We rent automation by the week to small metalworking and plastics shops.
We need a six-axis collaborative robot arm on a wheeled stand, with a hand-held teach pendant, that one customer after another can roll to a machine and use.

1. Volume is 200 a year. It is a middle-priced machine; days out of service cost us more than a small saving at purchase.
2. It handles 10 kg at the tool flange, in any pose.
3. With the tool pointing straight down and its mounting face 900 mm above the floor, it reaches 950 mm from the stand's centre, and sweeps sideways there at 1.5 m/s or more.
4. It returns to a taught point within 0.1 mm.
5. It works beside people without a fence, to ISO 10218-1 and ISO/TS 15066. Laying the pendant on its back must not press a switch.
6. It must not tip at work, in any pose or stop, and must not drop its load in a power cut. Floors are concrete. Small holes are allowed, but nothing may stand proud once the robot has gone.
7. It passes a 1.2 m doorway with its wheels turned any way, weighs at most 130 kg without the control cabinet, and stands firm on floors up to 8 mm out of level.
8. The arm is sealed to IP67, with no cable outside it between base and tool.
9. Our grippers fit ISO 9409-1-50-4-M6 and an M12 five-pole plug, at 24 V and 0.6 A.
10. Our cabinets supply 48 V DC, 960 W (twice that for 2 s), CAN and battery backup. One of up to 200 N hangs on the stand.
11. Customers add trays and sensors at any height without drilling.
12. Our fitters exchange a failed joint drive with hand tools, within half a day.
13. The maker is a machine builder with a small assembly team. Moulds and casting dies are beyond the budget.

**Design reasoning**

## What the bench and the load ask

The shoulder axis J2 lies 320 mm above a 1,055 mm stand, at 1,375 mm. With the tool pointing down at 900 mm, the wrist axis J5 is 184 mm higher, so 291 mm below J2. A reach of 950 mm then needs √(950² + 291²) = 994 mm of arm. Links of 570 and 520 mm give 1,090 mm, which leaves the elbow bent by 49° there instead of locked straight.

Stretched level, J2 to tool face is 570 + 520 + 184 = 1,274 mm. The payload alone asks 10 × 9.81 × 1.274 = 125 N m of J2. With the links it is about 309 N m, with 122 at J3 and 23 at the wrist.

## Keeping a long arm upright on a small stand

This sets the layout of the stand. With J1, J2 and J3 all at peak torque in the worst pose, I estimate a tipping moment of 1,320 N m, still to be tested. A levelling pad can stand as near as 460 − 12 = 448 mm to the centre. Weight alone resists with (104 + 10) × 9.81 × 0.448 = 501 N m.

| Choice | Option | Result |
|---|---|---|
| Stability | Ballast | 1,320 / (9.81 × 0.448) = 300 kg in all; over the mass limit |
| | Wider feet | 1,320 / (114 × 9.81) = 1.18 m each side; no 1.2 m doorway passes it |
| | **Two screws into flush floor anchors** | About 1,990 N m resisted |
| Column | One 120 mm upright on four M8 | 1,320 / (2 × 0.08) = 8.3 kN per screw, against 4.4 kN of preload |
| | **Four uprights, 280 mm square** | Sixteen M8, an estimated 2.1 kN on the outermost |
| J2 reducer | Size 40, standard | 382 / 1.3 = 294 N m, under the 309 needed |
| | **Size 40, high-torque** | 382 N m rated, in the same case |
| Contact sensing | Motor current | Sees the load through a reducer that loses 35 to 40 % |
| | **Torque sensor after the reducer** | Sees the link itself |

Each M12 docking screw is tightened to 4 N m and pulls 4 / (0.2 × 0.012) = 1.67 kN. The pair adds 3.33 kN × 0.448 m = 1,490 N m. Twice the torque would overload the casters: one already sees (1.12 + 3.33) / 4 + 1.32 / 1.27 = 2.15 kN of its 2.75.

For rolling, a spring lifts each screw's tip 12 mm off the floor. An inductive sensor sees the washer when the screw is down. Until both sensors are on, the controller keeps the drives off: undocked, a brake that closes during mere jogging would leave an estimated margin of only 1.1. The arm is therefore folded before undocking.

## A stand that takes additions

Slotted profiles let trays and sensors clamp at any height. A welded frame would need drilling. Two 80 × 80 legs and two 120 × 80 cross beams form an H. The 40 mm gap between the beams holds the docking blocks. Screws sit in tapped core bores, slide into the slots, and are tightened through 7 mm key holes. The profiles need only square cuts and holes.

## Six joints from three cartridges

Each joint is a bench-built, calibrated unit with reducer, motor, brake, encoders, torque sensor and drive board.

| | J2 | J1, J3 | J4 to J6 |
|---|---|---|---|
| Load at rest, N m | 309 | J3: 122 | 23 |
| Reducer, rated / peak, N m | 382 / 490 | 137 / 333 | 40 / 82 |
| Motor through reducer, N m | 4.3 × 160 × 0.60 = 413 | 2.4 × 100 × 0.65 = 156 | 0.75 × 100 × 0.65 = 49 |
| Brake, N m | 2.4 × 160 = 384 | J1: 80; J3: 140 | 40 |
| Tilt its bearing allows, N m | 849 | 580 | 187 |

J1 holds no weight, so its brake has lighter springs. The stretched arm in motion tilts J1 with an estimated 425 N m and J4 with 160; both are inside their bearings' limits. J2 turns at 120°/s, which is 20 rpm × 160 = 3,200 rpm at its motor.

The torque sensor is a spoked flange. J2's spokes are 17.5 mm tall and 5 mm thick, so they bend under torque and stay stiff against tilt. J1 to J3 use aluminium. The wrist's spokes are only 2.5 mm thick and J4's carry the forearm's tilt both ways, so that size is steel. At 2 mm, J4's would swing by an estimated 317 MPa against a fatigue limit of 345; at 2.5 mm it is 317 × 2 / 2.5 = 254 at most. The torque signal falls with the square of the thickness, from 200 to 128 microstrain at 40 N m. That is 3.2 per N m, still more than twice J3's 190 / 137 = 1.4.

A second encoder reads the output, because reducer wind-up would hide from one on the motor alone. One step of its 19 bits is 2π × 1,274 / 2¹⁹ = 0.015 mm at full stretch.

## Links, covers and how they are made

The links are hollow, mostly curved, and bored from several sides. Sand casting over one core gives that shape without a die. Walls are 4.5 mm in base and shoulder, and 4 mm in the links that J2 lifts. Round covers expose the link screws and plugs.

| Pieces | Material | Process, and what it asks |
|---|---|---|
| Legs, beams, uprights, rails, rack | 6063-T6 | Extruded, sawn, drilled, anodised; constant section |
| Caster brackets, docking blocks | 6061-T6 | Sawn from their own extruded sections, milled |
| Adapter plate | 7075-T6 | Milled to 25 mm thick |
| Six links | A356 | Sand cast, heat treated, machined at openings, painted |
| Seven covers, pendant shell and bezel | PA12 | Powder printed, sealed with paint; no mould |
| Motor housings, encoder hubs, cable tubes | 6061-T6 | Turned, with holes and slots added |
| Rotor shafts | 42CrMo4 | Turned, milled, ground |
| Torque sensors | 7075-T6; 42CrMo4 in J4 to J6 | Turned, then spokes milled |
| Tool flange | 7075-T6 | Turned, drilled |
| Hooks; pendant stay | Spring steel; S235 | Wire bent; laser cut and bent |

Reducers, motors, brakes, bearings, encoder rings, seals, casters, sockets and the panel computer are bought.

## Wires through the axes

Wiring crosses each joint on its axis, in tubes with 26 mm bores at J1 to J3 and 16 mm at the wrist. Fine-stranded wires lie loose there and twist; they are held on both sides of the joint. Power goes on two AWG16 wires a pole as far as J3's board, where a 10 A fuse guards the AWG20 beyond. A regulator in the wrist makes 24 V, 0.7 A for the tool.

## The pendant on a bench

Two pairs of 13 mm ribs carry it when it lies on its back. The enabling button stands 11 mm high, so it stays clear. The stop button faces sideways, and the cable socket is sunk in the lower edge.

## Building and exchanging

The cross beams come first, with their docking blocks, then uprights, legs, brackets and casters, then plate and fittings. Cartridges go into their castings, and neighbouring castings are joined through the torque sensor between them. The arm is set on two dowels and bolted down.

To exchange a drive, open the covers, unplug the leads, unscrew the link on its output and the reducer's flange, and draw the cartridge out on that side. For J1 the arm must first come off its plate, because the base's cover is underneath. The lip seal can stay: the flange passes through it with 0.5 mm all round.

## Check against the brief

1. Volume and price: no moulds or casting dies; not costed.
2. 10 kg: met at rest by every joint's rating; motion to be tested.
3. Reach: met, 1,050 mm. Sweep: met while nobody is near, 2.09 rad/s × 0.95 m = 1.99 m/s.
4. 0.1 mm: to be tested while docked; missed after a move, through the docking screws' play.
5. Safety standards: missed at full sweep. The 10 kg load alone, without the arm behind it, meets a 40 kg chest as 8 kg: 1.99 × √(8 × 25,000) = 890 N, where ISO/TS 15066 allows 280. Safety scanners must slow the arm near people, to a speed to be worked out; the rest is to be tested. Pendant laid down: met, by 2 mm.
6. Tipping: missed while nothing proves the docking screws' pull; with that pull the margin is 1,990 / 1,320 = 1.5, to be tested. Load held: brakes exceed the weight at every joint, but missed at the gripper, which loses its 24 V and has to keep its grip by itself. The cabinet's battery must also hold up the 48 V chain, on which the wrist's regulator hangs with all six boards, for a time to be worked out. Anchors are flush: met.
7. Doorway: met, 1,066 mm with wheels outward and the arm folded. Mass: to be weighed; the budget is 104 kg, the pieces come to an estimated 117, and scanners, load cells and the deeper flange still join them, against 130 allowed. Levelling: met, 10 mm of lift.
8. IP67: to be tested. No outside cable: met as far as the wrist's socket; missed beyond it, where the gripper's own lead crosses J6 outside. The socket must move to a deeper tool flange; the longer hand's loads have to be worked out.
9. Tool interface: met, with four M6 on a 50 mm circle and a five-pole M12 socket; the wrist's gateway leaves the gripper 0.7 − 0.03 = 0.67 A, against 0.6.
10. Supply: J2 and J3 lifting together draw an estimated 35 A for 1.5 s, against 40 A for 2 s; to be tested. The rack is meant for 200 N; to be tested. Stop lines, docking sensors and pendant also need 24 V, safety relays, safe inputs and Ethernet from the cabinet; whether yours has them is a question to you.
11. Additions: met, the uprights' slots take drop-in nuts from 130 to 1,030 mm above the floor.
12. Exchange: to be tested, above all at J1, where the whole arm has to be lifted off; how fitters do that with hand tools has to be worked out first.
13. Tooling: met; the brackets, docking blocks and hook clamps need small extrusion tools, and the links patterns and core boxes. Assembly: not shown; the team's hours for 200 × 6 = 1,200 cartridges a year have to be worked out.

These weak spots stay open:

- Every work place needs two M12 anchors, 740 mm apart; who sets them at each customer has to be agreed with you.
- The sensors prove that a screw is in, not its torque. A ring load cell under each washer, let into the block so that the screw loses no thread in its anchor, must keep the drives off until it reads 1.67 kN; the screw is tightened to that reading, as 4 N m may fall short of it. The cell's size, with a bore that passes the 16 mm spring, and a way out for its lead have to be worked out.
- The docking screws have 1.5 mm of play in their holes, so taught points shift at each move. Every work place must get a reference point, and the arm a means to find it; neither is in the model yet.
- J4's spokes have a margin of 345 / 254 = 1.36 against fatigue, on an estimated load; to be tested.
- The first base castings want an X-ray for shrink voids.

## Not yet fit to work beside people

The model that follows has no safety scanners, no load cells under the docking washers, no deeper tool flange with the socket in it, and no means to find a reference point after a move. These hold up its release, and so do the gripper's hold and the battery's time in a power cut.

design.py (build123d, millimetres) builds the pieces and their assembly, and ends with product, the parts list, where each made piece names the folder of its shop programs. Its other words: bodies: what moves as one, the first standing still; joins: how the copies of a body hold; joints: a tree, each at 0 in the pose drawn; stops: copies that meet at the end of a range; couples: gears, screws, belts and cables; springs: their two ends; order: each copy with the way it comes from, and how far; show: about six seconds of the product at work; digs: goes into the ground; carries: the load of its use; yearly: how many are made in a year; spec: the ratings, loads, sizes and flows of such a product; drives: what moves each axis; tools: tool points with their payload; harnesses: wires and cables with their ends, holds and runs, cut to length. Part 1 of 4:

FILE: design.py
"""Six-axis collaborative arm on a mobile column of slotted aluminium profiles."""
import functools
import math
from collections import defaultdict, namedtuple
from types import SimpleNamespace

from build123d import *


# ---------------------------------------------------------------- sizes of the stand
GRID = 40  # slot pitch of profile series 8
CORE = 6.8  # core bore, the tap drill of M8
LIP, SLOT_DEPTH = 4.5, 12.2
SLOT_8 = ((4, 0), (4, LIP), (10, LIP), (10, 7), (4.7, SLOT_DEPTH))  # half width and depth; takes slot nuts of series 8
SLOT_BACK = ((12.2, 0), (12.2, 8), (5.5, 14.7), (5.5, GRID / 2))  # the metal round a slot
SKIN, CORE_BOSS = 3, 13.6  # outer wall, and the boss round a core bore
RACK, RACK_LIP, RACK_DEPTH, RACK_CORE = 20, 1.8, 6.3, 4.2  # profile series 5
SLOT_5 = ((2.5, 0), (2.5, RACK_LIP), (5.8, RACK_LIP), (5.8, 3), (2.5, RACK_DEPTH))
DECK = 130  # top of legs and cross beams
LEG, LEG_L, BEAM_L = 80, 700, 840
UPRIGHT, UPRIGHT_L, UPRIGHT_AT = 120, 900, 80
COLUMN = 2 * UPRIGHT_AT + UPRIGHT
PLATE_T, PLATE_HOLE, PLATE_SINK, PLATE_THREAD = 25, 120, 9, 17
PLATE_SCREWS = [(sx * (UPRIGHT_AT + GRID), sy * y) for sx in (-1, 1) for sy in (-1, 1) for y in (UPRIGHT_AT, UPRIGHT_AT + GRID)]
SPARE_CIRCLES = ((150, 4, 0), (170, 4, 45), (210, 8, 22.5))  # M8 patterns for other arms: circle, count, first angle
TOP = DECK + UPRIGHT_L + PLATE_T
TRACK = (BEAM_L + LEG) / 2  # the casters swivel this far from the middle, both ways
KEY_HOLE = 7  # lets a hexagon key through a profile to a screw in its far slot
BRACKET_REACH, BRACKET_ARM, BRACKET_BACK, BRACKET_BRACE, BRACKET_FILLET, BRACKET_RECESS = TRACK - LEG_L / 2, 30, 16, 50, 6, 18
BRACKET_EDGE = 1.5
EDGE_BREAK = 0.5  # the chamfer on cut edges that a hand meets
CASTER_H, WHEEL_D, WHEEL_W, TRAIL = DECK - BRACKET_ARM, 62, 26, 42
PAD_AT, PAD_D, PAD_UP, PAD_TRAVEL, SPINDLE_PITCH = 12, 46, 10, 20, 1.75
PAD_NUT, THUMB_Z = (32, 51), (73, 81)
# Two docking screws between the cross beams draw the stand on to its pads, and bring it back to its taught place.
# They go into flush M12 drop-in anchors in the floor, by 12 to 22 mm as the pads are set; for rolling, a spring lifts each
DOCK_AT, DOCK_SCREW, DOCK_UP, DOCK_ENGAGE = 370, (12, 90), 12, 22  # from the middle; the screw; its tip over the floor, and at most in the anchor
DOCK_L, DOCK_W, DOCK_T, DOCK_H, DOCK_PLAY, DOCK_R = 56, 104, 8, 30, 0.6, 2  # a tee: its flange lies under both beams, its web between them
DOCK_FIXINGS = [(x, y) for x in (-16, 16) for y in (-GRID, GRID)]
DOCK_WASHER, DOCK_NUT = (13.5, 24, 8), (18, 6)  # DIN 7989 M12; an ISO 4035 nut, set with thread lock, keeps the screw captive
DOCK_WELL, DOCK_POCKET, DOCK_POCKET_DEPTH = 26, 17, 16  # bores for the washer and the spring
DOCK_SPRING_D, DOCK_WIRE, DOCK_COILS, DOCK_PRESS = 16, 1.1, 8, 6  # free, it is so much longer than fitted
PROX_D, PROX_PITCH, PROX_L, PROX_THREAD, PROX_PLUG, PROX_NUT = 12, 1, 60, 42, 10, (17, 4)  # an M12 x 1 inductive sensor of IEC 60947-5-2
PROX_GAP, PROX_RISE = 1.5, 7  # it sees the washer's rim when the screw is in its anchor
RAIL_L, RAIL_T, RAIL_Z = 200, 16, (300, 520, 955)
RACK_Z = (230, 662)
CAP_T = 2
HOOK_D, HOOK_W, HOOK_Z, HOOK_DROP, HOOK_R = 5, 48, 838, 30, 10
HOOK_SHELF, HOOK_NOSE_R, HOOK_NOSE, HOOK_TIP = 52, 22, 55, 20
CLAMP_W, CLAMP_H, CLAMP_T, CLAMP_SCREW, CLAMP_HEEL, CLAMP_RELIEF = 24, 26, 8, 11, 4, 0.6
STAY_W, STAY_T, STAY_FOOT, STAY_RISE, STAY_TAB = 50, 2, 26, 16, 30

# ---------------------------------------------------------------- sizes of the pendant
PENDANT_W, PENDANT_H, PENDANT_T, PENDANT_R, PENDANT_WALL, PENDANT_EDGE = 232, 182, 40, 16, 2.5, 3
PENDANT_X, PENDANT_Y, PENDANT_LEAN = 14, -190, 16
BEZEL_T, BEZEL_RECESS, TABLET, SCREEN = 6, 4, (204, 146, 9), (194, 136)
HANDLE_OUT, HANDLE_H, HANDLE_BAR, HANDLE_T, HANDLE_Y = 40, 140, 15, 22, -6
PENDANT_SCREWS = [(x, y) for x in (-100, 0, 100) for y in (-82, 82)]
BEZEL_BOSS, BEZEL_BOSS_H, BEZEL_PLAY = 8, 5, 1  # bosses and screws have so much room, since the two prints shrink unlike
TAPPING_D = 2.9  # ISO 7049 ST2.9
MAGNET_AT, MAGNET_D, MAGNET_T = (-PENDANT_X, 46), 20, 4
GUIDE = (5, 24, 5)  # a rib on each side of the stay takes the push on the stop button
STOP_AT = Plane((PENDANT_W / 2 - 8, 56, 17), x_dir=(0, 1, 0), z_dir=(1, 0, 0))
ENABLE_AT = Plane((-78, 10, 0), x_dir=(1, 0, 0), z_dir=(0, 0, -1))
GUARD, GUARD_APART = (28, 6, 13), 50  # laid down, it stands on two pairs of ribs, and one pair guards the enabling button
SOCKET_WELL = (27, 12)  # the socket is sunk in the lower edge, so that its cable hangs between the hooks
PENDANT_SOCKET_AT = Plane((-30, SOCKET_WELL[1] - PENDANT_H / 2, 17), x_dir=(1, 0, 0), z_dir=(0, -1, 0))

# ---------------------------------------------------------------- axes of the arm
SHOULDER_H, UPPER_L, FORE_L, HAND_L = 320, 570, 520, 184  # plate to J2, J2 to J3, J3 to J5, J5 to the tool face
POSE = (-17, 25, 88, 23, 72, 0)  # J2 from upright, J3 and J5 from straight
TRAVEL = (190, 180, 285, 190, 180, 225)  # each way from MIDDLE; the controller stops J2 and J3 sooner where a link would meet the stand or the arm
MIDDLE = (0, 0, 90, 0, 0, 0)
# On this stand the controller keeps the tool under 2 m/s, and starts and stops J1 to J3 with 240, 120 and 360 degrees/s2 at most, less where they move together.
# These ramps also serve a power cut, on the controller's battery. A joint that faults stops on its brake, which is sized to hold and no more.
# The stand works docked, and then bears the drives' peak torques. Until both docking sensors are on, the controller keeps the drives off; the arm is folded before undocking.
SPEED = (120, 120, 180, 180, 180, 180)
PAYLOAD = 10
GAP, WALL, STOUT_WALL = 1, 4, 4.5  # between two links; the cast wall of the links that J2 lifts, and that of base and shoulder
BASE_H, BASE_R, FOOT_R, FOOT_RIM, FOOT_H = 183, 95, 137, 14, 64
FOOT_CIRCLE, FOOT_SEAT, FOOT_POCKET = 240, 20, 20
BASE_DOWEL, BASE_DOWEL_IN, BASE_DOWEL_OUT, DOWEL_PLAY, DOWEL_SLOT = 8, 12, 8, 0.03, 2  # two dowels place the arm on the plate, by a hole and a slot
SHOULDER_DROP = SHOULDER_H - BASE_H - GAP
SEAM_2, SEAM_3, SEAM_4, SEAM_5 = 105, 99, 125, 74  # from the crossing of two axes to the housing's face
TOOL_WALL, TOOL_R = 13, (61, 56)
TOOL_CIRCLE, TOOL_PILOT, TOOL_PILOT_DEPTH, TOOL_DOWEL, TOOL_THREAD = 50, 31.5, 6, 6, 8  # ISO 9409-1-50-4-M6

# Sections that steer each skin: x and y of its two ends in the link's middle plane; half its width; its fullness.
ROUND, UPPER_BACK = 0.552, 191
SHOULDER_ROWS = (
    (SHOULDER_DROP, BASE_R, SHOULDER_DROP, -BASE_R, BASE_R, ROUND), (122, BASE_R, 90, -BASE_R, BASE_R, ROUND), (110, BASE_R, 0, -BASE_R, BASE_R, ROUND),
    (101, BASE_R, -70, -64, 96, 0.58), (100, 99, -100, 10, 99, ROUND), (100, 102, -100, 70, 100, ROUND), (100, SEAM_2, -100, SEAM_2, 100, ROUND))
UPPER_ROWS = (
    (100, SEAM_2 + GAP, -100, SEAM_2 + GAP, 100, ROUND), (100, 108, -112, 124, 110, ROUND), (101, 111, -119, 160, 117, 0.58), (108, 114, -62, 192, 118, 0.62),
    (125, 115, 50, 192, 105, 0.66), (180, 115, 170, UPPER_BACK, 88, 0.66), (285, 113, 285, UPPER_BACK, 87, 0.66), (395, 110, 405, UPPER_BACK, 88, 0.66),
    (452, 110, 525, 189, 105, 0.66), (470, 109, 626, 189, 103, 0.62), (477, 105, 673, 157, 103, 0.58), (478, 102, 669, 120, 98, ROUND),
    (UPPER_L - 92, SEAM_3 + GAP, UPPER_L + 92, SEAM_3 + GAP, 92, ROUND))
ELBOW_ROWS = (
    (SEAM_4 - GAP, 88, SEAM_4 - GAP, -88, 88, ROUND), (111, 88, 80, -88, 88, ROUND), (99, 88, 0, -91, 92, ROUND), (93, 89, -67, -59, 91, 0.58),
    (92, 92, -92, 5, 91, ROUND), (92, 95, -92, 60, 92, ROUND), (92, SEAM_3, -92, SEAM_3, 92, ROUND))
ROOT_ROWS = (
    (SEAM_4, 88, SEAM_4, -88, 88, ROUND), (145, 88, 145, -88, 88, ROUND), (172, 90, 172, -86, 86, ROUND), (228, 92, 228, -47, 69, ROUND),
    (280, 100, 280, 13, 52, ROUND), (320, 108, 320, 65, 38, ROUND), (345, 114, 345, 88, 28, ROUND))
BEAM_ROWS = (
    (135, 76, 135, 52, 22, ROUND), (137, 102, 137, 42, 42, 0.62), (157, 138, 157, 42, 57, 0.75), (207, 148, 207, 50, 61, 0.75),
    (300, 148, 300, 68, 68, 0.75), (390, 141, 390, 79, 65, 0.75), (450, 135, 426, 82, 63, 0.75), (500, 134, 446, 81, 65, 0.75),
    (562, 134, 453, 79, 67, 0.7), (587, 116, 454, 78, 67, 0.6), (586, 94, 454, 76, 66, ROUND), (FORE_L + 66, SEAM_5 + GAP, FORE_L - 66, SEAM_5 + GAP, 66, ROUND))

# ---------------------------------------------------------------- fasteners
# Screws in the joints are of class 12.9. Every screw and post that goes into metal has a coat of thread-locking adhesive, which is not drawn
PITCH = {3: 0.5, 4: 0.7, 5: 0.8, 6: 1, 8: 1.25, 12: 1.75, 16: 1.5, 20: 1.5}  # 16 and 20 are the fine threads of sockets
CLEAR = {3: 3.4, 4: 4.5, 5: 5.5, 6: 6.6, 8: 9, 12: 13.5}
CAP_HEAD = {3: 5.5, 4: 7, 5: 8.5, 6: 10, 8: 13, 12: 18}  # ISO 4762
BUTTON_HEAD = {3: 5.7, 4: 7.6, 5: 9.5, 6: 10.5, 8: 14}  # ISO 7380
DOWEL_GRIP = 0.02  # a hole that holds an m6 dowel is reamed so much under size
BONDED_SEAL = (4.5, 7, 1)  # under an M4 head
SUNK_HEAD = 26.9  # ISO 10642 M12
SET_SCREW, SET_POINT = 4, 1.2  # ISO 4027 M3: its length, and that of its cone
UP = (Align.CENTER, Align.CENTER, Align.MIN)
DOWN = (Align.CENTER, Align.CENTER, Align.MAX)

# ---------------------------------------------------------------- sizes of the joints
FLANGE_SCREWS, SHAFT_SCREWS, POSTS = 12, 6, 4
POST_ANGLE, LEAD_ANGLE = 45, 22
EAR, BOARD_T, RETAINER_T, RING_T, READ_GAP = 1.5, 1.6, 1.5, 2, 3
LEAD_IN, PILOT_PLAY, PILOT_DEPTH, SEAL_W, SEAL_DEPTH, FLAT = 0.5, 0.05, 3, 4, 3, 0.8
SHAFT_FLANGE, SEAT_PLAY, LIP_SQUEEZE = 4, 0.15, 0.6
FOIL_T, FOIL_RING_T = 0.2, 0.6  # under the sensor board the foil has a stiffener, which also keeps the solder pads off the metal
POCKET_ROOT = 3  # the radius round the seat of each screw in a small torque sensor's hub
HOUSING_SCREW, DOWEL_L = 10, {3: 10, 5: 14}
SHIM_T, HUB_L, HUB_PILOT, HUB_THREAD, HUB_PITCH, SPANNER_SLOT = 0.5, 11.5, 2.5, 4.5, 1, 3  # the encoder hub
TUBE_BEARING_W, SET_SLANT, SET_BITE = 4, 20, 0.02
WAVES, WAVE_T, WAVE_W, WAVE_PLAY = 4, 0.6, 3.5, 0.3  # the wave spring behind a floating bearing
WAVE_FREE, WAVE_SET, WAVE_PRESS = 5, 2, 0.2  # its free and fitted height; it is drawn so far into the ring that it presses
BUSH_L, BUSH_WALL = 5, 1  # the bushes in the ends of a cable tube
CLIP_EYE, CLIP_SLIT, CLIP_PLAY = 2.3, 0.5, 0.02  # the eye is tight on the torque sensor's eight wires
LAND_R, LAND_AT, GAP_PAD_T, GAP_PAD_SET = (47, 53.5), 41, 1.5, 1.2  # two lands of a large motor housing cool the board, through soft pads
POWER, SIGNALS = ("+48V", "+48V", "GND", "GND"), ("STO_A", "CAN_H", "CAN_L", "STO_B", "-", "BRAKE")  # pins of the plugs that chain the drive boards
SENSOR = ("SCL", "GND", "+3V3", "SDA", "SDA_B", "+3V3_B", "GND", "SCL_B")  # four wires for each of the torque sensor's two channels
LARGE = dict(kind="Large", board_r=56, post_r=50, post=20, notch_r=44, brake_r=46, track_r=40, out_track_r=24, tube_bearing=(30, 37), tube_bore=26, clip_wall=2.2, bundle=5.8,
             cooled=True, sensor_board_r=28, strands=2, lead_gauge=16, motor_loop=38, power_loop=36, pegs=[(43.6, y) for y in (6.9, -14.9)],
             plugs={"power in": (0, 38), "power out": (0, -38), "signals in": (0, 24), "signals out": (0, -24), "fused out": (-15, -37.5), "motor": (46, -4),
                    "brake": (-49, 0), "sensor": (-20.5, 0), "winding": (42, 26)},
             sensor_metal="aluminium 7075-T6", sensor_finish="aluminium", sensor_grip=DOWEL_GRIP)
# The small torque sensor bears the forearm's tilt both ways on short ribs. It is cut from quenched and tempered bar, which grips its dowel with less interference
SMALL = dict(kind="Small", board_r=38, post_r=34, post=15, notch_r=29, brake_r=30.5, track_r=25, out_track_r=16, tube_bearing=(20, 27), tube_bore=16, clip_wall=1, bundle=4.5,
             cooled=False, sensor_board_r=18.6, strands=1, lead_gauge=20, motor_loop=24, power_loop=26, pegs=[],
             plugs={"power in": (0, 31), "power out": (0, -31), "signals in": (0, 22), "signals out": (-3.5, -22), "motor": (30.5, -2),
                    "brake": (-33, 0), "sensor": (-15, 1.5), "winding": (23, 16), "tool out": (11.5, -30.3)},
             sensor_metal="alloy steel 42CrMo4", sensor_finish="bright steel", sensor_grip=DOWEL_GRIP / 2)


def joint_size(**sizes):
    """One size of joint cartridge. z runs toward the output, from the face on which the reducer's flange sits."""
    j = SimpleNamespace(**sizes)
    j.seam = j.flange_t + j.flange_m + 1
    j.input_z = j.out_z + 1 - j.length
    j.stack_z = j.input_z - 2 - j.stack
    j.wall_z = j.stack_z - j.winding - 1.5
    j.back_z = j.wall_z - j.bearing[2] - 1.5
    j.board_z = j.back_z - EAR - j.post
    j.land_z = j.board_z + GAP_PAD_SET
    j.ring_z = j.board_z + READ_GAP
    j.brake_z = j.ring_z + RING_T + 0.5
    j.shim_z = j.ring_z + RING_T + 1
    j.end_z = j.shim_z + SHIM_T
    j.retainer_z = j.board_z - BOARD_T - j.upper_post
    j.tail_z = j.board_z - BOARD_T
    j.hub_z = j.out_z + j.hub
    j.link_z = j.hub_z + j.out_m + 5
    j.spoke_z, j.boss_z = j.out_z + 0.5, j.link_z - 1
    j.sunk_z = HOUSING_SCREW + 0.5 - j.collar
    j.shaft_bore = j.in_circle + CAP_HEAD[j.in_m] + 1
    j.thread = j.shaft_bore + HUB_PITCH
    j.dish_r = j.link_circle / 2 - j.out_m
    j.rib_r, j.web_r = ((j.out_circle + side * (CAP_HEAD[j.out_m] + 1)) / 2 for side in (-1, 1))
    j.foot_r = j.web_r - j.spoke_in  # a small sensor's spokes reach in between the hub's screws
    j.gauge_r = j.foot_r + j.root_r
    j.pocket_r = CAP_HEAD[j.out_m] / 2 + POCKET_ROOT
    j.tube = j.tube_bearing[0] - 1
    j.boss_r = j.tube / 2 + 3
    j.eye_r = j.tube_bore / 2 - j.clip_wall - CLIP_EYE / 2 - 0.2
    # The reducer places the shaft along its axis. A pressed rear bearing floats in the housing; where the magnet ring must slide over the journal, the bearing is bonded as it lies.
    j.pressed = j.rotor > j.bearing[0]
    j.bearing_z = j.back_z + WAVE_SET + j.bearing[2] if j.pressed else j.wall_z
    j.journal = j.bearing[0] + (0.03 if j.pressed else -0.03)
    j.ring_seat = j.bearing[0] - 2
    j.half_step = 180 / j.out_n
    return j


# The reducers pass on 60 % at 160 to 1, and 65 % at 100 to 1. A motor's rating names its crest current; amps is the r.m.s. current at the joint's rated torque.
# The peak torque lasts a second, and takes up to 45 A crest from a large board, 12 A from a small one. tilt: what the reducer's crossed roller bearing allows, in N m.
# J2 has a reducer of the high-torque series, which carries 30 % more in the same case; its motor gives 413 N m there.
# The brakes hold 384, 140 and 40 N m without help from the reducers' friction; the stretched and loaded arm asks 309, 122 and 23.
SIZE_40 = joint_size(
    size=40, series="high-torque", ratio=160, rated=382, peak=490, tilt=849, flange=175, flange_t=14, flange_circle=158, flange_m=6, body=140, depth=40, out_z=30, length=79,
    bore=46, shaft=55, out_d=118, out_circle=88, out_n=12, out_m=6, in_d=64, in_circle=55, in_m=4, reducer_g=(5236, 1540, 660),
    motor=115, stack=25, winding=6.5, air=87, rotor=72, rim=2.8, rating="4.3 N m, wound for 3200 rpm at 48 V, 37 A", amps=24.2, motor_g=(921, 367),
    bearing=(70, 90, 10), bearing_g=134, brake_nm=2.4, brake_g=420, lead_r=50, lead_hole=8, upper_post=15,
    sleeve=146, collar=6, seat_t=12, hub=8, spoke_t=5, spoke_r=65, spoke_in=0, root_r=3.25, link_circle=133, sensor_r=73.5, web=10, dowel=5, **LARGE)
SIZE_32 = joint_size(
    size=32, series="standard", ratio=100, rated=137, peak=333, tilt=580, flange=147, flange_t=11, flange_circle=132, flange_m=5, body=115, depth=32.5, out_z=25, length=65.5,
    bore=36, shaft=44, out_d=97, out_circle=72, out_n=12, out_m=5, in_d=54, in_circle=45, in_m=4, reducer_g=(3060, 900, 400),
    motor=100, stack=15, winding=6, air=75, rotor=62, rim=2.5, rating="2.4 N m, wound for 3000 rpm at 48 V, 20 A", amps=13, motor_g=(509, 177),
    bearing=(60, 78, 10), bearing_g=104, brake_nm=1.4, brake_g=400, lead_r=44.2, lead_hole=8, upper_post=25,
    sleeve=121, collar=5, seat_t=11, hub=6, spoke_t=4, spoke_r=53, spoke_in=0, root_r=2.75, link_circle=105, sensor_r=61, web=8, dowel=5, **LARGE)
SIZE_20 = joint_size(
    size=20, series="standard", ratio=100, rated=40, peak=82, tilt=187, flange=95, flange_t=8, flange_circle=84, flange_m=3, body=74, depth=25.5, out_z=19, length=51.5,
    bore=21, shaft=26, out_d=62, out_circle=46, out_n=8, out_m=4, in_d=34, in_circle=27.5, in_m=3, reducer_g=(938, 276, 120),
    motor=70, stack=10, winding=5, air=51, rotor=40, rim=2, rating="0.75 N m, 3500 rpm at 48 V, 7.2 A", amps=4.5, motor_g=(193, 72),
    bearing=(40, 52, 7), bearing_g=32, brake_nm=0.4, brake_g=120, lead_r=30, lead_hole=6, upper_post=10,
    sleeve=78, collar=4, seat_t=9, hub=5, spoke_t=2.5, spoke_r=33.5, spoke_in=3.5, root_r=1.75, link_circle=70, sensor_r=39, web=6, dowel=3, **SMALL)
SIZES = (SIZE_32, SIZE_40, SIZE_32, SIZE_20, SIZE_20, SIZE_20)  # J1 to J6
BASE_BRAKE_NM = 0.8  # J1 holds no weight, so its brake has lighter springs

SEAT_6 = HAND_L - TOOL_WALL - SIZE_20.link_z
SEAM_6 = SEAT_6 + SIZE_20.seam
WRIST_ROWS = (
    (SEAM_6, 62, SEAM_6, -62, 62, ROUND), (135, 66, 135, -66, 66, ROUND), (106, 69, 96, -69, 69, ROUND), (76, 69, 20, -69, 69, ROUND),
    (67, 69, -48, -54, 66, ROUND), (66, 71, -66, 0, 66, ROUND), (66, 72, -66, 45, 66, ROUND), (66, SEAM_5, -66, SEAM_5, 66, ROUND))

# ---------------------------------------------------------------- where the links stand, and their openings
BASE_AT = Pos(0, 0, TOP) * Rot(0, -90, 0)
TURRET = Pos(0, 0, TOP + SHOULDER_H) * Rot(0, 0, POSE[0])
SHOULDER_AT = TURRET * Rot(0, 90, 0)
UPPER_AT = TURRET * Rot(0, POSE[1] - 90, 0)
ELBOW_AT = UPPER_AT * Pos(UPPER_L, 0, 0) * Rot(0, -POSE[2], 0)
FORE_AT = ELBOW_AT * Rot(180 + POSE[3], 0, 0)
WRIST_AT = FORE_AT * Pos(FORE_L, 0, 0) * Rot(0, POSE[4], 0)
X, Y, Z = Vector(1, 0, 0), Vector(0, 1, 0), Vector(0, 0, 1)

# A seat takes a cartridge; a hub is screwed to its torque sensor. face_r: the skin's radius at the gap; drum_r: the ring behind it.
FEED_RIB = 12
GUSSET_LAP = 0.5  # a gusset's slope runs so far into a straight skin
BLIND_THREAD = 11.5  # for the one screw of J2's reducer that points at the cover's ledge
FACE_T = 6  # the wall at each gap; it is thicker where the arm's weight bends it
Port = namedtuple("Port", "plane j face_r drum_r wall", defaults=[FACE_T])
SEATS = (
    Port(Plane((BASE_H - SIZE_32.seam, 0, 0), -Y, X), SIZE_32, BASE_R, 82, 9),
    Port(Plane((0, SEAM_2 - SIZE_40.seam, 0), X, Y), SIZE_40, 100, 98),
    Port(Plane((0, SEAM_3 - SIZE_32.seam, 0), X, Y), SIZE_32, 92, 81),
    Port(Plane((SEAM_4 + SIZE_20.seam, 0, 0), Y, -X), SIZE_20, 88, 55, 8),
    Port(Plane((0, SEAM_5 - SIZE_20.seam, 0), -X, Y), SIZE_20, 66, 55),
    Port(Plane((SEAT_6, 0, 0), -Y, X), SIZE_20, 62, 54))
HUBS = (
    Port(Plane((SHOULDER_H - BASE_H + SIZE_32.seam, 0, 0), -Y, -X), SIZE_32, BASE_R, 70, 12),
    Port(SEATS[1].plane, SIZE_40, 100, 80),
    Port(Plane(SEATS[2].plane.origin + X * UPPER_L, -X, Y), SIZE_32, 92, 67.5),
    Port(Plane(SEATS[3].plane.origin, -Y, -X), SIZE_20, 88, 46, 8),
    Port(Plane(SEATS[4].plane.origin + X * FORE_L, -X, Y), SIZE_20, 66, 46))
FLARED_HUB = HUBS[1]  # its skin slopes away from the face, so its rim needs no chamfer

# Round service covers lie flush in the skin, on a ledge with a gasket. The links' screws and the leads' plugs are reached through them.
# A board is changed with its cartridge, which comes out with its own leads
Hatch = namedtuple("Hatch", "plane r screws")
LEDGE, LEDGE_T, LEDGE_THREAD = 10, 8, 4.3  # the threads are blind, so that no hole passes the gasket by
GASKET_T, GASKET_SET, COLLAR = 3, 2, 5.4  # closed-cell foam, free and squeezed; the screws clamp through collars
COVER_WALL, COVER_PLAY, COVER_SEAT = 2.5, 0.3, 4.5


def hatch(x, y, facing, r, screws, turn=0):
    return Hatch(Plane((x, y, 0), Z.rotate(Axis.X, turn).rotate(Axis.Z, facing), X.rotate(Axis.Z, facing)), r, screws)


FLOOR_HATCH = hatch(8.5, 0, 180, 83, 6)
SHOULDER_HATCH = hatch(-54, -1, 204, 72, 6, turn=30)  # its screws pass between those of the reducer
LOWER_HATCH = hatch(0, 171, 90, 83, 6)
UPPER_HATCH = hatch(UPPER_L, 171, 90, 72, 6)
ELBOW_HATCH = hatch(-38, -13, 212, 72, 6)
ROOT_HATCH = hatch(240, 133, 90, 50, 4)
TIP_HATCH = hatch(FORE_L, 119, 90, 50, 4)
WRIST_HATCH = hatch(1, -35, 260, 50, 4)
Gland = namedtuple("Gland", "plane d")  # a tapped boss for a round socket
GLAND_T, GLAND_FACE, GLAND_RIM = 8, 8, 2  # the spot face has room for a socket spanner
BASE_GLAND = Gland(Plane((88, BASE_R - 3, 0), X, Y), 20)
WRIST_GLAND = Gland(Plane((98, -66, 0), X, -Y), 16)
FLOOR_T, EARTH_AT, TIE_MOUNT = 3, (0, -48), (13, 4)
OUTLET_TAIL, REGULATOR, GATEWAY = 15, (17.5, 8.6, 12.1), (20, 13, 7)


# ---------------------------------------------------------------- shared shapes
def circle_of(d, count, start=0):
    """Places on a bolt circle."""
    return [(d / 2 * math.cos(a), d / 2 * math.sin(a)) for a in (math.radians(start + 360 * k / count) for k in range(count))]


def turned(profile):
    """A body of revolution about Z, from (radius, z) corners."""
    with BuildPart() as body:
        with BuildSketch(Plane.XZ):
            with BuildLine():
                Polyline(*profile, close=True)
            make_face()
        revolve(axis=Axis.Z)
    return body.part


def broken(profile):
    """The corners of a profile; one with a third number is chamfered by so much."""
    corners = []
    for before, (r, z, *size), after in zip(profile[-1:] + profile[:-1], profile, profile[1:] + profile[:1]):
        for other in (before, after) if size else ():
            share = size[0] / math.dist((r, z), other[:2])
            corners.append((r + (other[0] - r) * share, z + (other[1] - z) * share))
        if not size:
            corners.append((r, z))
    return corners


def ring(bore, d, z0, z1):
    return turned([(bore / 2, z0), (d / 2, z0), (d / 2, z1), (bore / 2, z1)])


def drill(plane, places, d, depth, point=False):
    """Sinks holes from a plane into the part that is being built."""
    tip = 0.3 * d * point
    bit = turned([(0, 0), (d / 2, 0), (d / 2, -depth), (0, -depth - tip)])
    add([plane * Pos(x, y) * bit for x, y in places], mode=Mode.SUBTRACT)


def tap(plane, places, d, depth):
    """Tapped holes, drilled two and a half pitches deeper than the thread."""
    drill(plane, places, d, depth)
    drill(plane, places, d - PITCH[d], depth + 2.5 * PITCH[d], point=True)


def ream(plane, places, d, depth):
    """Blind reamed holes, drilled a millimetre deeper."""
    drill(plane, places, d, depth)
    drill(plane, places, round(d) - 0.2, depth + 1, point=True)


def deburr(plane, places, d):
    """Breaks the mouths of holes."""
    cone = turned([(0, 0), (d / 2 + EDGE_BREAK, 0), (d / 2 - EDGE_BREAK, -2 * EDGE_BREAK), (0, -2 * EDGE_BREAK)])
    add([plane * Pos(x, y) * cone for x, y in places], mode=Mode.SUBTRACT)


def skin_section(rows, t, wall=0):
    """The section at t (a row's number, or between two) on the cubic spline that the rows steer, moved in by a wall."""
    if wall:
        before, (a, b, half, full), after = (skin_section(rows, t + step) for step in (-0.01, 0, 0.01))
        run_a, run_b = after[0] - before[0], after[1] - before[1]
        side = (run_a + run_b).cross(a - b).normalized()
        in_a, in_b, ahead = run_a.cross(side).normalized() * wall, side.cross(run_b).normalized() * wall, (a - b).cross(side).normalized()
        slope = 2 * (after[2] - before[2]) / (run_a + run_b).dot(ahead)
        return a + in_a, b + in_b, half + slope * (in_a + in_b).dot(ahead) / 2 - wall * math.hypot(1, slope), full
    first, last = ([2 * u - v for u, v in zip(end, near)] for end, near in (rows[:2], rows[:-3:-1]))
    k = min(max(int(t), 0), len(rows) - 2)
    s = t - k
    weights = ((1 - s) ** 3, 3 * s ** 3 - 6 * s ** 2 + 4, 1 + 3 * s + 3 * s ** 2 - 3 * s ** 3, s ** 3)
    ax, ay, bx, by, half, full = (sum(w * v for w, v in zip(weights, column)) / 6 for column in zip(*[first, *rows, last][k:k + 4]))
    return Vector(ax, ay), Vector(bx, by), half, full


def quarters(a, b, half, full):
    """A section's outline, as the poles of four curves."""
    middle, spokes = (a + b) / 2, [(a - b) / 2, Z * half, (b - a) / 2, Z * -half]
    return [(middle + u, middle + u + v * full, middle + v + u * full, middle + v) for u, v in zip(spokes, spokes[1:] + spokes[:1])]


@functools.cache
def flow(rows, wall=0):
    """A smooth body, symmetric about XY, lofted through sections that fan round its bends. With a wall: the room inside."""
    faces = [Face(Wire([Edge.make_bezier(*poles) for poles in quarters(*skin_section(rows, t, wall))])) for t in (0, len(rows) - 1)]
    for k in range(len(rows) - 1):
        for strip in zip(*(quarters(*skin_section(rows, k + third / 3, wall)) for third in range(4))):
            faces.append(Face.make_bezier_surface([[p, (q * 18 - p * 5 - r * 9 + s * 2) / 6, (r * 18 - s * 5 - q * 9 + p * 2) / 6, s] for p, q, r, s in zip(*strip)]))
    return Solid(Shell(faces))


# ---------------------------------------------------------------- profiles and the rest of the stand
def slot_outline(half):
    """A slot in a face on y = 0, sunk toward -y."""
    return [(-x, -y) for x, y in half] + [(x, -y) for x, y in reversed(half)]


def cells(width):
    return [GRID * (k + 0.5) - width / 2 for k in range(width // GRID)]


@functools.cache
def profile_section(w, h):
    """A hollow profile of series 8, with a slot and a core bore in every cell round its rim."""
    slots = [Rot(0, 0, turn) * Pos(x, high / 2) for turn, wide, high in ((0, w, h), (90, h, w), (180, w, h), (270, h, w)) for x in cells(wide)]
    cores = [(x, y) for x in cells(w) for y in cells(h) if (x, y) != (0, 0)]
    with BuildSketch() as voids:
        Rectangle(w - 2 * SKIN, h - 2 * SKIN)
        with Locations(*slots):
            Polygon(*slot_outline(SLOT_BACK), align=None, mode=Mode.SUBTRACT)
        with Locations(*cores):
            RegularPolygon(CORE_BOSS / 2, 8, major_radius=False, rotation=22.5, mode=Mode.SUBTRACT)
    with BuildSketch() as section:
        RectangleRounded(w, h, 4)
        add(voids.sketch, mode=Mode.SUBTRACT)
        with Locations(*slots):
            Polygon(*slot_outline(SLOT_8), align=None, mode=Mode.SUBTRACT)
        with Locations(*cores):
            Circle(CORE / 2, mode=Mode.SUBTRACT)
    return section.sketch


def rail_section():
    with BuildSketch() as section:
        RectangleRounded(GRID, RAIL_T, 2)
        with Locations((0, RAIL_T / 2)):
            Polygon(*slot_outline(SLOT_8), align=None, mode=Mode.SUBTRACT)
        with Locations(*RAIL_PORTS):
            Circle(RAIL_PORT / 2, mode=Mode.SUBTRACT)
    return section.sketch


def rack_section():
    with BuildSketch() as section:
        RectangleRounded(RACK, RACK, 2)
        with Locations(*[Rot(0, 0, turn) * Pos(0, RACK / 2) for turn in (0, 90, 180, 270)]):
            Polygon(*slot_outline(SLOT_5), align=None, mode=Mode.SUBTRACT)
        Circle(RACK_CORE / 2, mode=Mode.SUBTRACT)
    return section.sketch


RAIL_PORTS, RAIL_PORT = [(-14.5, -2), (14.5, -2)], 6  # take the pegs of the caps
END_THREAD, RACK_THREAD, PEG_DEPTH = 22, 13, 13
UPRIGHT_TAPS = [(x, y) for x in (-GRID, GRID) for y in (-GRID, GRID)]
UPRIGHT_TOP_TAPS = [(GRID, y) for y in cells(UPRIGHT)]
BEAM_TAPS = [(x, y) for x in (-GRID, GRID) for y in cells(LEG)]
BEAM_KEYS = [(x, BEAM_L / 2 + side * UPRIGHT_AT + z) for side in (-1, 1) for x, z in UPRIGHT_TAPS]
LEG_KEYS = [(y, LEG_L / 2 + side * UPRIGHT_AT + x) for side in (-1, 1) for x, y in BEAM_TAPS]
LEG_TAPS, LEG_PEGS = ([(side * GRID / 2, y) for y in cells(LEG)] for side in (-1, 1))
RAIL_HOLES = [(0, RAIL_L / 2 + side * UPRIGHT_AT) for side in (-1, 1)]
POST_L = RACK_Z[1] - RACK_Z[0]
POST_KEYS = [(0, RACK / 2), (0, POST_L - RACK / 2)]
BAR_HOLES = [(0, GRID / 2), (0, COLUMN - GRID / 2)]


def end_holes(places, d, depth, *ends):
    """Opens core bores of the profile that is being built, at these heights."""
    with Locations(*[(x, y, z) for x, y in places for z in ends]):
        Cylinder(d / 2, 2 * depth, mode=Mode.SUBTRACT)


def cross_holes(places, d, face, depth):
    """Holes at (x, z) in the +y face of the profile that is being built."""
    drill(Plane((0, face, 0), X, Y), [(x, -z) for x, z in places], d, depth)


def make_upright():
    section = profile_section(UPRIGHT, UPRIGHT)
    with BuildPart() as upright:
        extrude(section, UPRIGHT_L)
        end_holes(UPRIGHT_TAPS, 8, END_THREAD, 0)
        end_holes(UPRIGHT_TOP_TAPS, 8, END_THREAD, UPRIGHT_L)
    return upright.part


def make_cross_beam():
    section = profile_section(UPRIGHT, LEG)
    with BuildPart() as beam:
        extrude(section, BEAM_L)
        end_holes(BEAM_TAPS, 8, END_THREAD, 0, BEAM_L)
        cross_holes(BEAM_KEYS, KEY_HOLE, LEG / 2, LEG)
    return beam.part


def make_leg():
    section = profile_section(LEG, LEG)
    with BuildPart() as leg:
        extrude(section, LEG_L)
        end_holes(LEG_TAPS, 8, END_THREAD, 0, LEG_L)
        end_holes(LEG_PEGS, 8 - DOWEL_GRIP, PEG_DEPTH, 0, LEG_L)
        cross_holes(LEG_KEYS, KEY_HOLE, LEG / 2, LEG)
    return leg.part


def make_rail():
    section = rail_section()
    with BuildPart() as rail:
        extrude(section, RAIL_L)
        cross_holes(RAIL_HOLES, CLEAR[6], RAIL_T / 2, RAIL_T)
        cross_holes(RAIL_HOLES, BUTTON_HEAD[6] + 1, RAIL_T / 2, SLOT_DEPTH)
    return rail.part


def make_rack_post():
    section = rack_section()
    with BuildPart() as post:
        extrude(section, POST_L)
        cross_holes(POST_KEYS, CLEAR[4], RACK / 2, RACK)
    return post.part


def make_rack_bar():
    section = rack_section()
    with BuildPart() as bar:
        extrude(section, COLUMN)
        end_holes([(0, 0)], 5, RACK_THREAD, 0, COLUMN)
        cross_holes(BAR_HOLES, CLEAR[4], RACK / 2, RACK)
        cross_holes(BAR_HOLES, CAP_HEAD[4] + 0.5, RACK / 2, RACK_DEPTH)  # the heads bear on the core
    return bar.part


PLATE_TAPS = circle_of(FOOT_CIRCLE, 4, 45) + [place for pattern in SPARE_CIRCLES for place in circle_of(*pattern)]
PLATE_DOWELS = circle_of(FOOT_CIRCLE, 2, 90)


def make_adapter_plate():
    top = Plane.XY.offset(PLATE_T)
    with BuildPart() as plate:
        with BuildSketch():
            RectangleRounded(COLUMN, COLUMN, 4)
            Circle(PLATE_HOLE / 2, mode=Mode.SUBTRACT)
        extrude(amount=PLATE_T)
        chamfer(plate.edges().filter_by(Plane.XY), EDGE_BREAK)
        drill(top, PLATE_SCREWS, CLEAR[8], PLATE_T)
        drill(top, PLATE_SCREWS, CAP_HEAD[8] + 2, PLATE_SINK)
        deburr(top, PLATE_SCREWS, CAP_HEAD[8] + 2)
        tap(top, PLATE_TAPS, 8, PLATE_THREAD)
        ream(top, PLATE_DOWELS, BASE_DOWEL - DOWEL_GRIP, BASE_DOWEL_IN)
    return plate.part


def bracket_section():
    """The braced angle that a caster bracket is sawn from: x from the leg's end, y from its top."""
    with BuildSketch() as section:
        Rectangle(BRACKET_REACH + LEG / 2 + 1, BRACKET_ARM, align=(Align.MIN, Align.MAX))
        Polygon((0, -LEG), (BRACKET_BACK, -LEG), (BRACKET_BRACE, -BRACKET_ARM), (0, -BRACKET_ARM), align=None)
        fillet(section.vertices().sort_by_distance((BRACKET_BRACE, -BRACKET_ARM))[0], BRACKET_FILLET)
    return section.sketch


def make_caster_bracket():
    section = Plane.XZ * bracket_section()
    back, screws = Plane((0, 0, 0), -Y, -X), [(y, -1.5 * GRID) for y in cells(LEG)]
    with BuildPart() as bracket:
        extrude(section, LEG / 2, both=True)
        with BuildSketch():
            SlotCenterToCenter(2 * BRACKET_REACH, LEG)
        extrude(amount=-LEG, mode=Mode.INTERSECT)
        chamfer([edge for edge in bracket.faces().sort_by(Axis.Z)[-1].edges() if edge.center().X > 1], BRACKET_EDGE)
        with Locations((BRACKET_REACH, 0, 0)):
            CounterSinkHole(CLEAR[12] / 2, SUNK_HEAD / 2, counter_sink_angle=90)
        drill(back, screws, CLEAR[8], BRACKET_BACK)
        drill(back.offset(-BRACKET_BACK), screws, BRACKET_RECESS, BRACKET_BRACE)
        drill(back, [(y, -GRID / 2) for y in cells(LEG)], 8.1, PEG_DEPTH, point=True)  # slips over two dowels
    return bracket.part


def make_hook():
    """A double hook. Its cross wire lies along x through the origin; the prongs point to -y."""
    nose = math.radians(HOOK_NOSE)
    with BuildPart() as hook:
        with BuildLine() as path:
            wire = Line((0, 0, 0), (HOOK_W / 2 - HOOK_R, 0, 0))
            wire = TangentArc(wire @ 1, (HOOK_W / 2, 0, -HOOK_R), tangent=wire % 1)
            wire = Line(wire @ 1, (HOOK_W / 2, 0, HOOK_R - HOOK_DROP))
            wire = TangentArc(wire @ 1, (HOOK_W / 2, -HOOK_R, -HOOK_DROP), tangent=wire % 1)
            wire = Line(wire @ 1, wire @ 1 - Y * HOOK_SHELF)
            wire = TangentArc(wire @ 1, wire @ 1 + Vector(0, -math.sin(nose), 1 - math.cos(nose)) * HOOK_NOSE_R, tangent=wire % 1)
            Line(wire @ 1, wire @ 1 + (wire % 1) * HOOK_TIP)
        with BuildSketch(Plane.YZ):
            Circle(HOOK_D / 2)
        sweep(path=path.wire())
        mirror(about=Plane.YZ)
    return hook.part


def clamp_section():
    """A strap that bears on its heel and on the wire. x up from the hook's cross wire, y out from the column."""
    with BuildSketch() as section:
        with Locations((HOOK_D / 2 + 3, 0)):
            RectangleRounded(CLAMP_H, CLAMP_T, 1, align=(Align.MAX, Align.MIN))
        with Locations((HOOK_D / 2 + 3 + CLAMP_HEEL, 0)):
            Rectangle(CLAMP_H, CLAMP_RELIEF, align=(Align.MAX, Align.MIN), mode=Mode.SUBTRACT)
        Rectangle(HOOK_D + 0.4, HOOK_D, align=(Align.CENTER, Align.MIN), mode=Mode.SUBTRACT)
    return section.sketch


def make_hook_clamp():
    section = clamp_section()
    with BuildPart() as clamp:
        extrude(section, CLAMP_W)
        cross_holes([(-CLAMP_SCREW, CLAMP_W / 2)], CLEAR[6], CLAMP_T, CLAMP_T)
    return clamp.part


# The pendant stands on the edge of its bezel's chamfer. Its own z runs from its back toward the screen.
PENDANT_AT = (Pos(PENDANT_X, PENDANT_Y, HOOK_Z - HOOK_DROP + HOOK_D / 2) * Rot(90 + PENDANT_LEAN, 0, 0) * Pos(0, PENDANT_H / 2, PENDANT_EDGE - PENDANT_T))
RAIL_FACE = -COLUMN / 2 - RAIL_T
STAY_REACH = RAIL_FACE - PENDANT_AT.position.Y + (RAIL_Z[2] + STAY_RISE - PENDANT_AT.position.Z) * math.tan(math.radians(PENDANT_LEAN))


def make_pendant_stay():
    """A steel channel on the top rail, to which the pendant's magnet clings. x out from the rail, y up from its screw."""
    lean = math.radians(PENDANT_LEAN)
    down, inward = Vector(-math.sin(lean), -math.cos(lean)), Vector(-math.cos(lean), math.sin(lean))
    corner = Vector(STAY_REACH, STAY_RISE)
    inner = corner + inward * STAY_T + down * (STAY_T * (1 + math.sin(lean)) / math.cos(lean))
    with BuildPart() as stay:
        with BuildSketch() as side:
            Polygon((0, STAY_RISE - STAY_FOOT), (STAY_T, STAY_RISE - STAY_FOOT), (STAY_T, STAY_RISE - STAY_T), inner,
                    corner + down * STAY_TAB + inward * STAY_T, corner + down * STAY_TAB, corner, (0, STAY_RISE), align=None)
            for place, radius in ((corner, 2 * STAY_T), ((0, STAY_RISE), 2 * STAY_T), (inner, STAY_T), ((STAY_T, STAY_RISE - STAY_T), STAY_T)):
                fillet(side.vertices().sort_by_distance(place)[0], radius)
        extrude(amount=STAY_W / 2, both=True)
        drill(Plane.YZ.offset(STAY_T), [(0, 0)], CLEAR[6], STAY_T)
        drill(Plane(corner + down * STAY_RISE, z_dir=-inward), [(0, 0)], KEY_HOLE, STAY_T)
    return stay.part


# ---------------------------------------------------------------- floor dock; z from the underside of the cross beams, x toward the leg
DOCK_TRAVEL = DOCK_UP + DOCK_ENGAGE
DOCK_SEAT = DOCK_SCREW[1] - DOCK_ENGAGE - DOCK_WASHER[2] - (DECK - LEG)
DOCK_SPRING_Z, DOCK_SPRING_L = DOCK_SEAT - DOCK_POCKET_DEPTH, DOCK_POCKET_DEPTH + DOCK_TRAVEL
PROX_SIDE = Plane((-DOCK_L / 2, 0, DOCK_SEAT + PROX_RISE), Z, -X)
PROX_IN = (DOCK_L - DOCK_WASHER[1]) / 2 - PROX_GAP


def dock_section():
    with BuildSketch() as section:
        Rectangle(DOCK_W, DOCK_T, align=(Align.CENTER, Align.MAX))
        Rectangle(GRID - DOCK_PLAY, DOCK_H, align=(Align.CENTER, Align.MIN))
        fillet(section.vertices(), DOCK_R)
    return section.sketch


def make_docking_block():
    section, top = Plane.YZ * dock_section(), Plane.XY.offset(DOCK_H)
    with BuildPart() as block:
        extrude(section, DOCK_L / 2, both=True)
        drill(top, [(0, 0)], DOCK_WELL, DOCK_H - DOCK_SEAT)
        drill(top, [(0, 0)], DOCK_POCKET, DOCK_H - DOCK_SPRING_Z)
        drill(top, [(0, 0)], CLEAR[DOCK_SCREW[0]], DOCK_H + DOCK_T)
        drill(Plane.XY, DOCK_FIXINGS, CLEAR[6], DOCK_T)
        drill(PROX_SIDE, [(0, 0)], PROX_D, DOCK_L / 2)
    return block.part

def make_docking_spring():
    with BuildPart() as spring:
        Cylinder(DOCK_SPRING_D / 2, DOCK_SPRING_L, align=UP)
        Cylinder(DOCK_SPRING_D / 2 - DOCK_WIRE, DOCK_SPRING_L, align=UP, mode=Mode.SUBTRACT)
    return spring.part


def make_docking_washer():
    return ring(*DOCK_WASHER[:2], 0, DOCK_WASHER[2])


def make_docking_sensor():
    """Its face lies on z = 0; its far end takes an M12 A plug of IEC 61076-2-101."""
    with BuildPart() as sensor:
        Cylinder(PROX_D / 2 - 0.7, PROX_L, align=UP)
        Cylinder(PROX_D / 2, PROX_THREAD, align=UP)
        with Locations((0, 0, PROX_L)):
            Cylinder(PROX_D / 2, PROX_PLUG, align=DOWN)
            Cylinder(PROX_D / 2 - 1.2, PROX_PLUG - 1, align=DOWN, mode=Mode.SUBTRACT)
        with Locations(*[(x, y, PROX_L - 1) for x, y in circle_of(5, 4, 45)]):
            Cylinder(0.5, PROX_PLUG, align=DOWN)
    return sensor.part


# ---------------------------------------------------------------- levelling caster, bought; the wheel trails to -x
def make_caster_race():
    return turned([(0, CASTER_H - 22), (14, CASTER_H - 22), (14, CASTER_H - 9), (36, CASTER_H - 9), (36, CASTER_H - 3), (31, CASTER_H - 3), (31, CASTER_H),
                   (6, CASTER_H), (6, CASTER_H - 18), (0, CASTER_H - 18)])


def make_caster_frame():
    crown = CASTER_H - 9.1
    with BuildPart() as frame:
        with BuildSketch(Plane.XY.offset(20)):
            with Locations((6, 0)):
                Circle(37)
        with BuildSketch(Plane.XY.offset(crown)):
            Circle(37)
        loft()
        with BuildSketch(Plane.XZ) as cheek:
            Polygon((-TRAIL - 21, WHEEL_D / 2), (-TRAIL, 20.5), (-10, 20.5), (-10, crown - 3), (-TRAIL - 10, crown - 5), align=None)
            fillet(cheek.vertices().sort_by_distance((-TRAIL - 10, crown))[0], 10)
            with Locations((-TRAIL, WHEEL_D / 2)):
                Circle(21.5)
        extrude(amount=WHEEL_W / 2 + 9, both=True)
        with Locations(Plane.XZ * Pos(-TRAIL, WHEEL_D / 2)):
            Cylinder(WHEEL_D / 2 + 3, WHEEL_W + 1, mode=Mode.SUBTRACT)
            Cylinder(5, WHEEL_W + 18)  # the axle
        with Locations(*[Plane((-TRAIL, side * (WHEEL_W / 2 + 9), WHEEL_D / 2), X, Y * side) for side in (-1, 1)]):
            Cone(7, 4, 2.5, align=UP)  # its riveted heads
        with Locations((PAD_AT, 0, 0)):
            Cylinder(PAD_D / 2 + 1, PAD_NUT[0], align=UP, mode=Mode.SUBTRACT)
            Cylinder(6, PAD_NUT[1], align=UP, mode=Mode.SUBTRACT)
        with BuildSketch(Plane.XY.offset(PAD_NUT[1])):  # the thumbwheel's window
            with Locations((PAD_AT + 25, 0)):
                SlotCenterToCenter(50, 52)
                Rectangle(46, LEG)
        extrude(amount=THUMB_Z[1] + 1 - PAD_NUT[1], mode=Mode.SUBTRACT)
        drill(Plane.XY.offset(crown), [(0, 0)], 28.2, 13.2)
    return frame.part


def make_caster_wheel():
    with BuildPart() as wheel:
        Cylinder(WHEEL_D / 2, WHEEL_W)
        fillet(wheel.edges().filter_by(GeomType.CIRCLE), 4)
        Hole(5.05)
    return wheel.part


def make_caster_spindle():
    return turned([(0, PAD_UP + 12), (PAD_D / 2 - 2, PAD_UP + 12), (PAD_D / 2 - 2, PAD_UP + 16), (9, PAD_NUT[0]), (6, PAD_NUT[0]), (6, THUMB_Z[1]), (0, THUMB_Z[1])])


def make_caster_pad():
    return turned(broken([(0, PAD_UP), (PAD_D / 2, PAD_UP, 2), (PAD_D / 2, PAD_UP + 12), (0, PAD_UP + 12)]))


def make_caster_thumbwheel():
    with BuildPart() as wheel:
        with BuildSketch(Plane.XY.offset(THUMB_Z[0])):
            Circle(25)
            with PolarLocations(26, 10):
                Circle(4.5, mode=Mode.SUBTRACT)
            Circle(6, mode=Mode.SUBTRACT)
        extrude(amount=THUMB_Z[1] - THUMB_Z[0])
    return wheel.part


# ---------------------------------------------------------------- cast links and their covers
Link = namedtuple("Link", "rows seats hubs hatches glands wall", defaults=[WALL])
BASE = Link((), SEATS[:1], (), (FLOOR_HATCH,), (BASE_GLAND,), STOUT_WALL)
SHOULDER = Link((SHOULDER_ROWS,), SEATS[1:2], HUBS[:1], (SHOULDER_HATCH,), (), STOUT_WALL)
UPPER_ARM = Link((UPPER_ROWS,), (), HUBS[1:3], (LOWER_HATCH, UPPER_HATCH), ())
ELBOW = Link((ELBOW_ROWS,), SEATS[2:3], HUBS[3:4], (ELBOW_HATCH,), ())
FOREARM = Link((BEAM_ROWS, ROOT_ROWS), SEATS[3:4], HUBS[4:], (ROOT_HATCH, TIP_HATCH), ())
WRIST = Link((WRIST_ROWS,), SEATS[4:], (), (WRIST_HATCH,), (WRIST_GLAND,))
FOOT_SCREWS, FOOT_DOWELS = circle_of(FOOT_CIRCLE, 4, 45), circle_of(FOOT_CIRCLE, 2)
SOLE = Plane((0, 0, 0), Y, -X)


def link_body(link, wall=0):
    """The skin of a link as one solid, or with a wall the room inside it."""
    if link is BASE:
        bell = turned([(0, 1.5 * wall), (FOOT_R - wall, 1.5 * wall), (FOOT_R - wall, FOOT_RIM - wall / 2), (BASE_R - wall, FOOT_H - wall / 2),
                       (BASE_R - wall, BASE_H - wall), (0, BASE_H - wall)])
        return Plane.YZ * bell
    with BuildPart() as body:
        for rows in link.rows:
            add(flow(rows, wall))
    return body.part


def seat_steps(j):
    """Radius and floor of the seal's recess, the flange's recess and the pilot bore."""
    return ((j.flange / 2 + 0.5 + SEAL_W, j.seam - SEAL_DEPTH), (j.flange / 2 + 0.5, -j.collar), (j.sleeve / 2, -j.collar - j.seat_t))


def pad_r(j):
    """The raised face under the screw heads of a hub."""
    return (j.link_circle + CAP_HEAD[j.out_m]) / 2 + 1


def gussets(port, face, inward):
    """The inside of a port's end wall, blended into the drum and the skin where these stand apart. The gusset's top runs on level, to meet a skin that flares."""
    z, blend = face + inward * port.wall, port.wall / 3
    if port.face_r - port.drum_r < WALL + 2 * blend + 1:
        return [(port.drum_r, z), (port.face_r - 1, z)]
    top = z + inward * (blend + GUSSET_LAP) * port.wall / FACE_T
    return [(port.drum_r, z, blend), (port.face_r - WALL - blend, z), (port.face_r - WALL + GUSSET_LAP, top), (port.face_r + 2 * WALL, top)]


def link_room(link, stock=0, out=10):
    """All that is hollow in a link, open to the outside at each port. With stock it is the casting's core."""
    metal, bores = [], []
    for port in link.seats:
        plane, j, face_r, drum_r, _ = port
        (seal_r, seal_z), (wide, floor), (pilot, back) = seat_steps(j)
        metal.append(plane * turned(broken([(0, back), (drum_r, back, 2), *gussets(port, j.seam, -1), (face_r - 1, j.seam + 6), (0, j.seam + 6)])))
        mouth = [(wide - stock, j.seam + out)] if stock else [(wide, seal_z), (seal_r, seal_z), (seal_r, j.seam + out)]
        bores.append(plane * turned(broken([(0, -j.depth - 6), (pilot + 1, -j.depth - 6), (pilot + 1, back), (pilot - stock, back), (pilot - stock, floor + stock, LEAD_IN),
                                            (wide - stock, floor + stock), *mouth, (0, j.seam + out)])))
    for port in link.hubs:
        plane, j, face_r, drum_r, _ = port
        face, pad, rim = j.seam + GAP, j.link_z + j.web, j.link_z - PILOT_DEPTH
        metal.append(plane * turned(broken([(0, face - 6), (face_r - 1, face - 6), *gussets(port, face, 1)[::-1], (drum_r, pad - 1, 3),
                                            (pad_r(j), pad - 1), (pad_r(j), pad + stock), (0, pad + stock)])))
        mouth = (j.sensor_r - stock, rim) if stock else (j.sensor_r, rim, LEAD_IN)
        bores.append(plane * turned(broken([(0, face - out), (j.sensor_r + 2.5, face - out), (j.sensor_r + 2.5, rim), mouth, (j.sensor_r - stock, j.link_z - stock),
                                            (j.dish_r - 1, j.link_z - stock), (j.dish_r - 1, pad + stock + 1), (0, pad + stock + 1)])))
    for plane, r, _ in link.hatches:
        metal.append(plane * turned(broken([(0, -LEDGE_T), (r + link.wall, -LEDGE_T, 2), (r + link.wall, 60), (0, 60)])))
        top = hatch_height(link, plane) + out
        bores.append(plane * turned([(0, -LEDGE_T - 1), (r - LEDGE, -LEDGE_T - 1), (r - LEDGE, stock), (r - stock, stock), (r - stock, top), (0, top)]))
    metal += [plane * turned(broken([(0, -GLAND_T), (r := d / 2 + GLAND_FACE + GLAND_RIM, -GLAND_T, WALL), (r, 5), (0, 5)])) for plane, d in link.glands]
    if link is BASE:
        metal += [Plane.YZ * Pos(x, y) * ring(0, FOOT_POCKET + 2 * link.wall + 2, 0, FOOT_H) for x, y in FOOT_SCREWS]
        metal += [Plane.YZ * Pos(x, y) * ring(0, BASE_DOWEL + 2 * WALL + 4, 0, BASE_DOWEL_OUT + 2 * WALL) for x, y in FOOT_DOWELS]
    if link is SHOULDER:  # a boss behind the one screw that meets the cover's ledge
        metal += [SEATS[1].plane * Pos(x, y) * ring(0, 12, -28, -10) for x, y in seat_taps(SIZE_40)[1]]
    if link is UPPER_ARM:  # a rib leads from each riser, past the thin drum, to the heavy ring under the hub's screws
        metal += [Pos(plane.origin + Y * (j.seam + GAP) + Z * j.sensor_r) * Box(FEED_RIB, j.link_z + j.web / 2 - j.seam - GAP - 1, face_r, align=(Align.CENTER, Align.MIN, Align.MIN))
                  for plane, j, face_r, *_ in link.hubs]
    inside = link_body(link, link.wall)
    with BuildPart() as room:
        add(inside)
        for solid in metal:
            add(solid, mode=Mode.SUBTRACT)
        for solid in bores:
            add(solid)
    return room.part


def hatch_height(link, plane):
    """How far the skin rises over a cover's ledge."""
    if link is BASE:
        return plane.origin.X
    rows = link.rows[0]
    crest = [plane.to_local_coords(end) for k in range(4 * len(rows) - 3) for end in skin_section(rows, k / 4)[:2]]
    return math.ceil(max(p.Z for p in crest if abs(p.Y) < 80))


def link_holes(j):
    return circle_of(j.link_circle, j.out_n, j.half_step)


def output_holes(j):
    return circle_of(j.out_circle, j.out_n, j.half_step)


def dowel_hole(j):
    return circle_of(2 * j.spoke_r + j.dowel + 2, 1)


def housing_holes(j):
    """Two screws keep the motor housing on the reducer while the cartridge is handled."""
    return circle_of(j.flange_circle, 2, 180 / FLANGE_SCREWS)


def clock_hole(j):
    """One dowel clocks reducer, motor housing and casting."""
    return circle_of(j.flange_circle, 1, 90 - 180 / FLANGE_SCREWS)


def seat_taps(j):
    """A seat's threads for the reducer's screws: those that go through, and those that are blind."""
    through = circle_of(j.flange_circle, FLANGE_SCREWS)
    blind = [through.pop(FLANGE_SCREWS // 2)] if j is SIZE_40 else []
    return through, blind


def cover_holes(cover):
    return circle_of(2 * cover.r - LEDGE, cover.screws, 180 / cover.screws)


def rim_chamfer(r, z, inward):
    """What a chamfer takes off the rim of a round face."""
    return turned([(r - 2 * EDGE_BREAK, z - inward * EDGE_BREAK), (r + 2 * EDGE_BREAK, z - inward * EDGE_BREAK), (r + 2 * EDGE_BREAK, z + inward * 3 * EDGE_BREAK)])


def mouth_of(part, plane, r):
    """The edges at which a round recess, with its floor on a plane, breaks through the skin."""
    def on_rim(edge):
        points = [plane.to_local_coords(edge @ t) for t in (0.1, 0.5, 0.9)]
        return edge.geom_type != GeomType.LINE and all(abs(math.hypot(p.X, p.Y) - r) < 0.01 and p.Z > EDGE_BREAK for p in points)

    return part.edges().filter_by(on_rim)
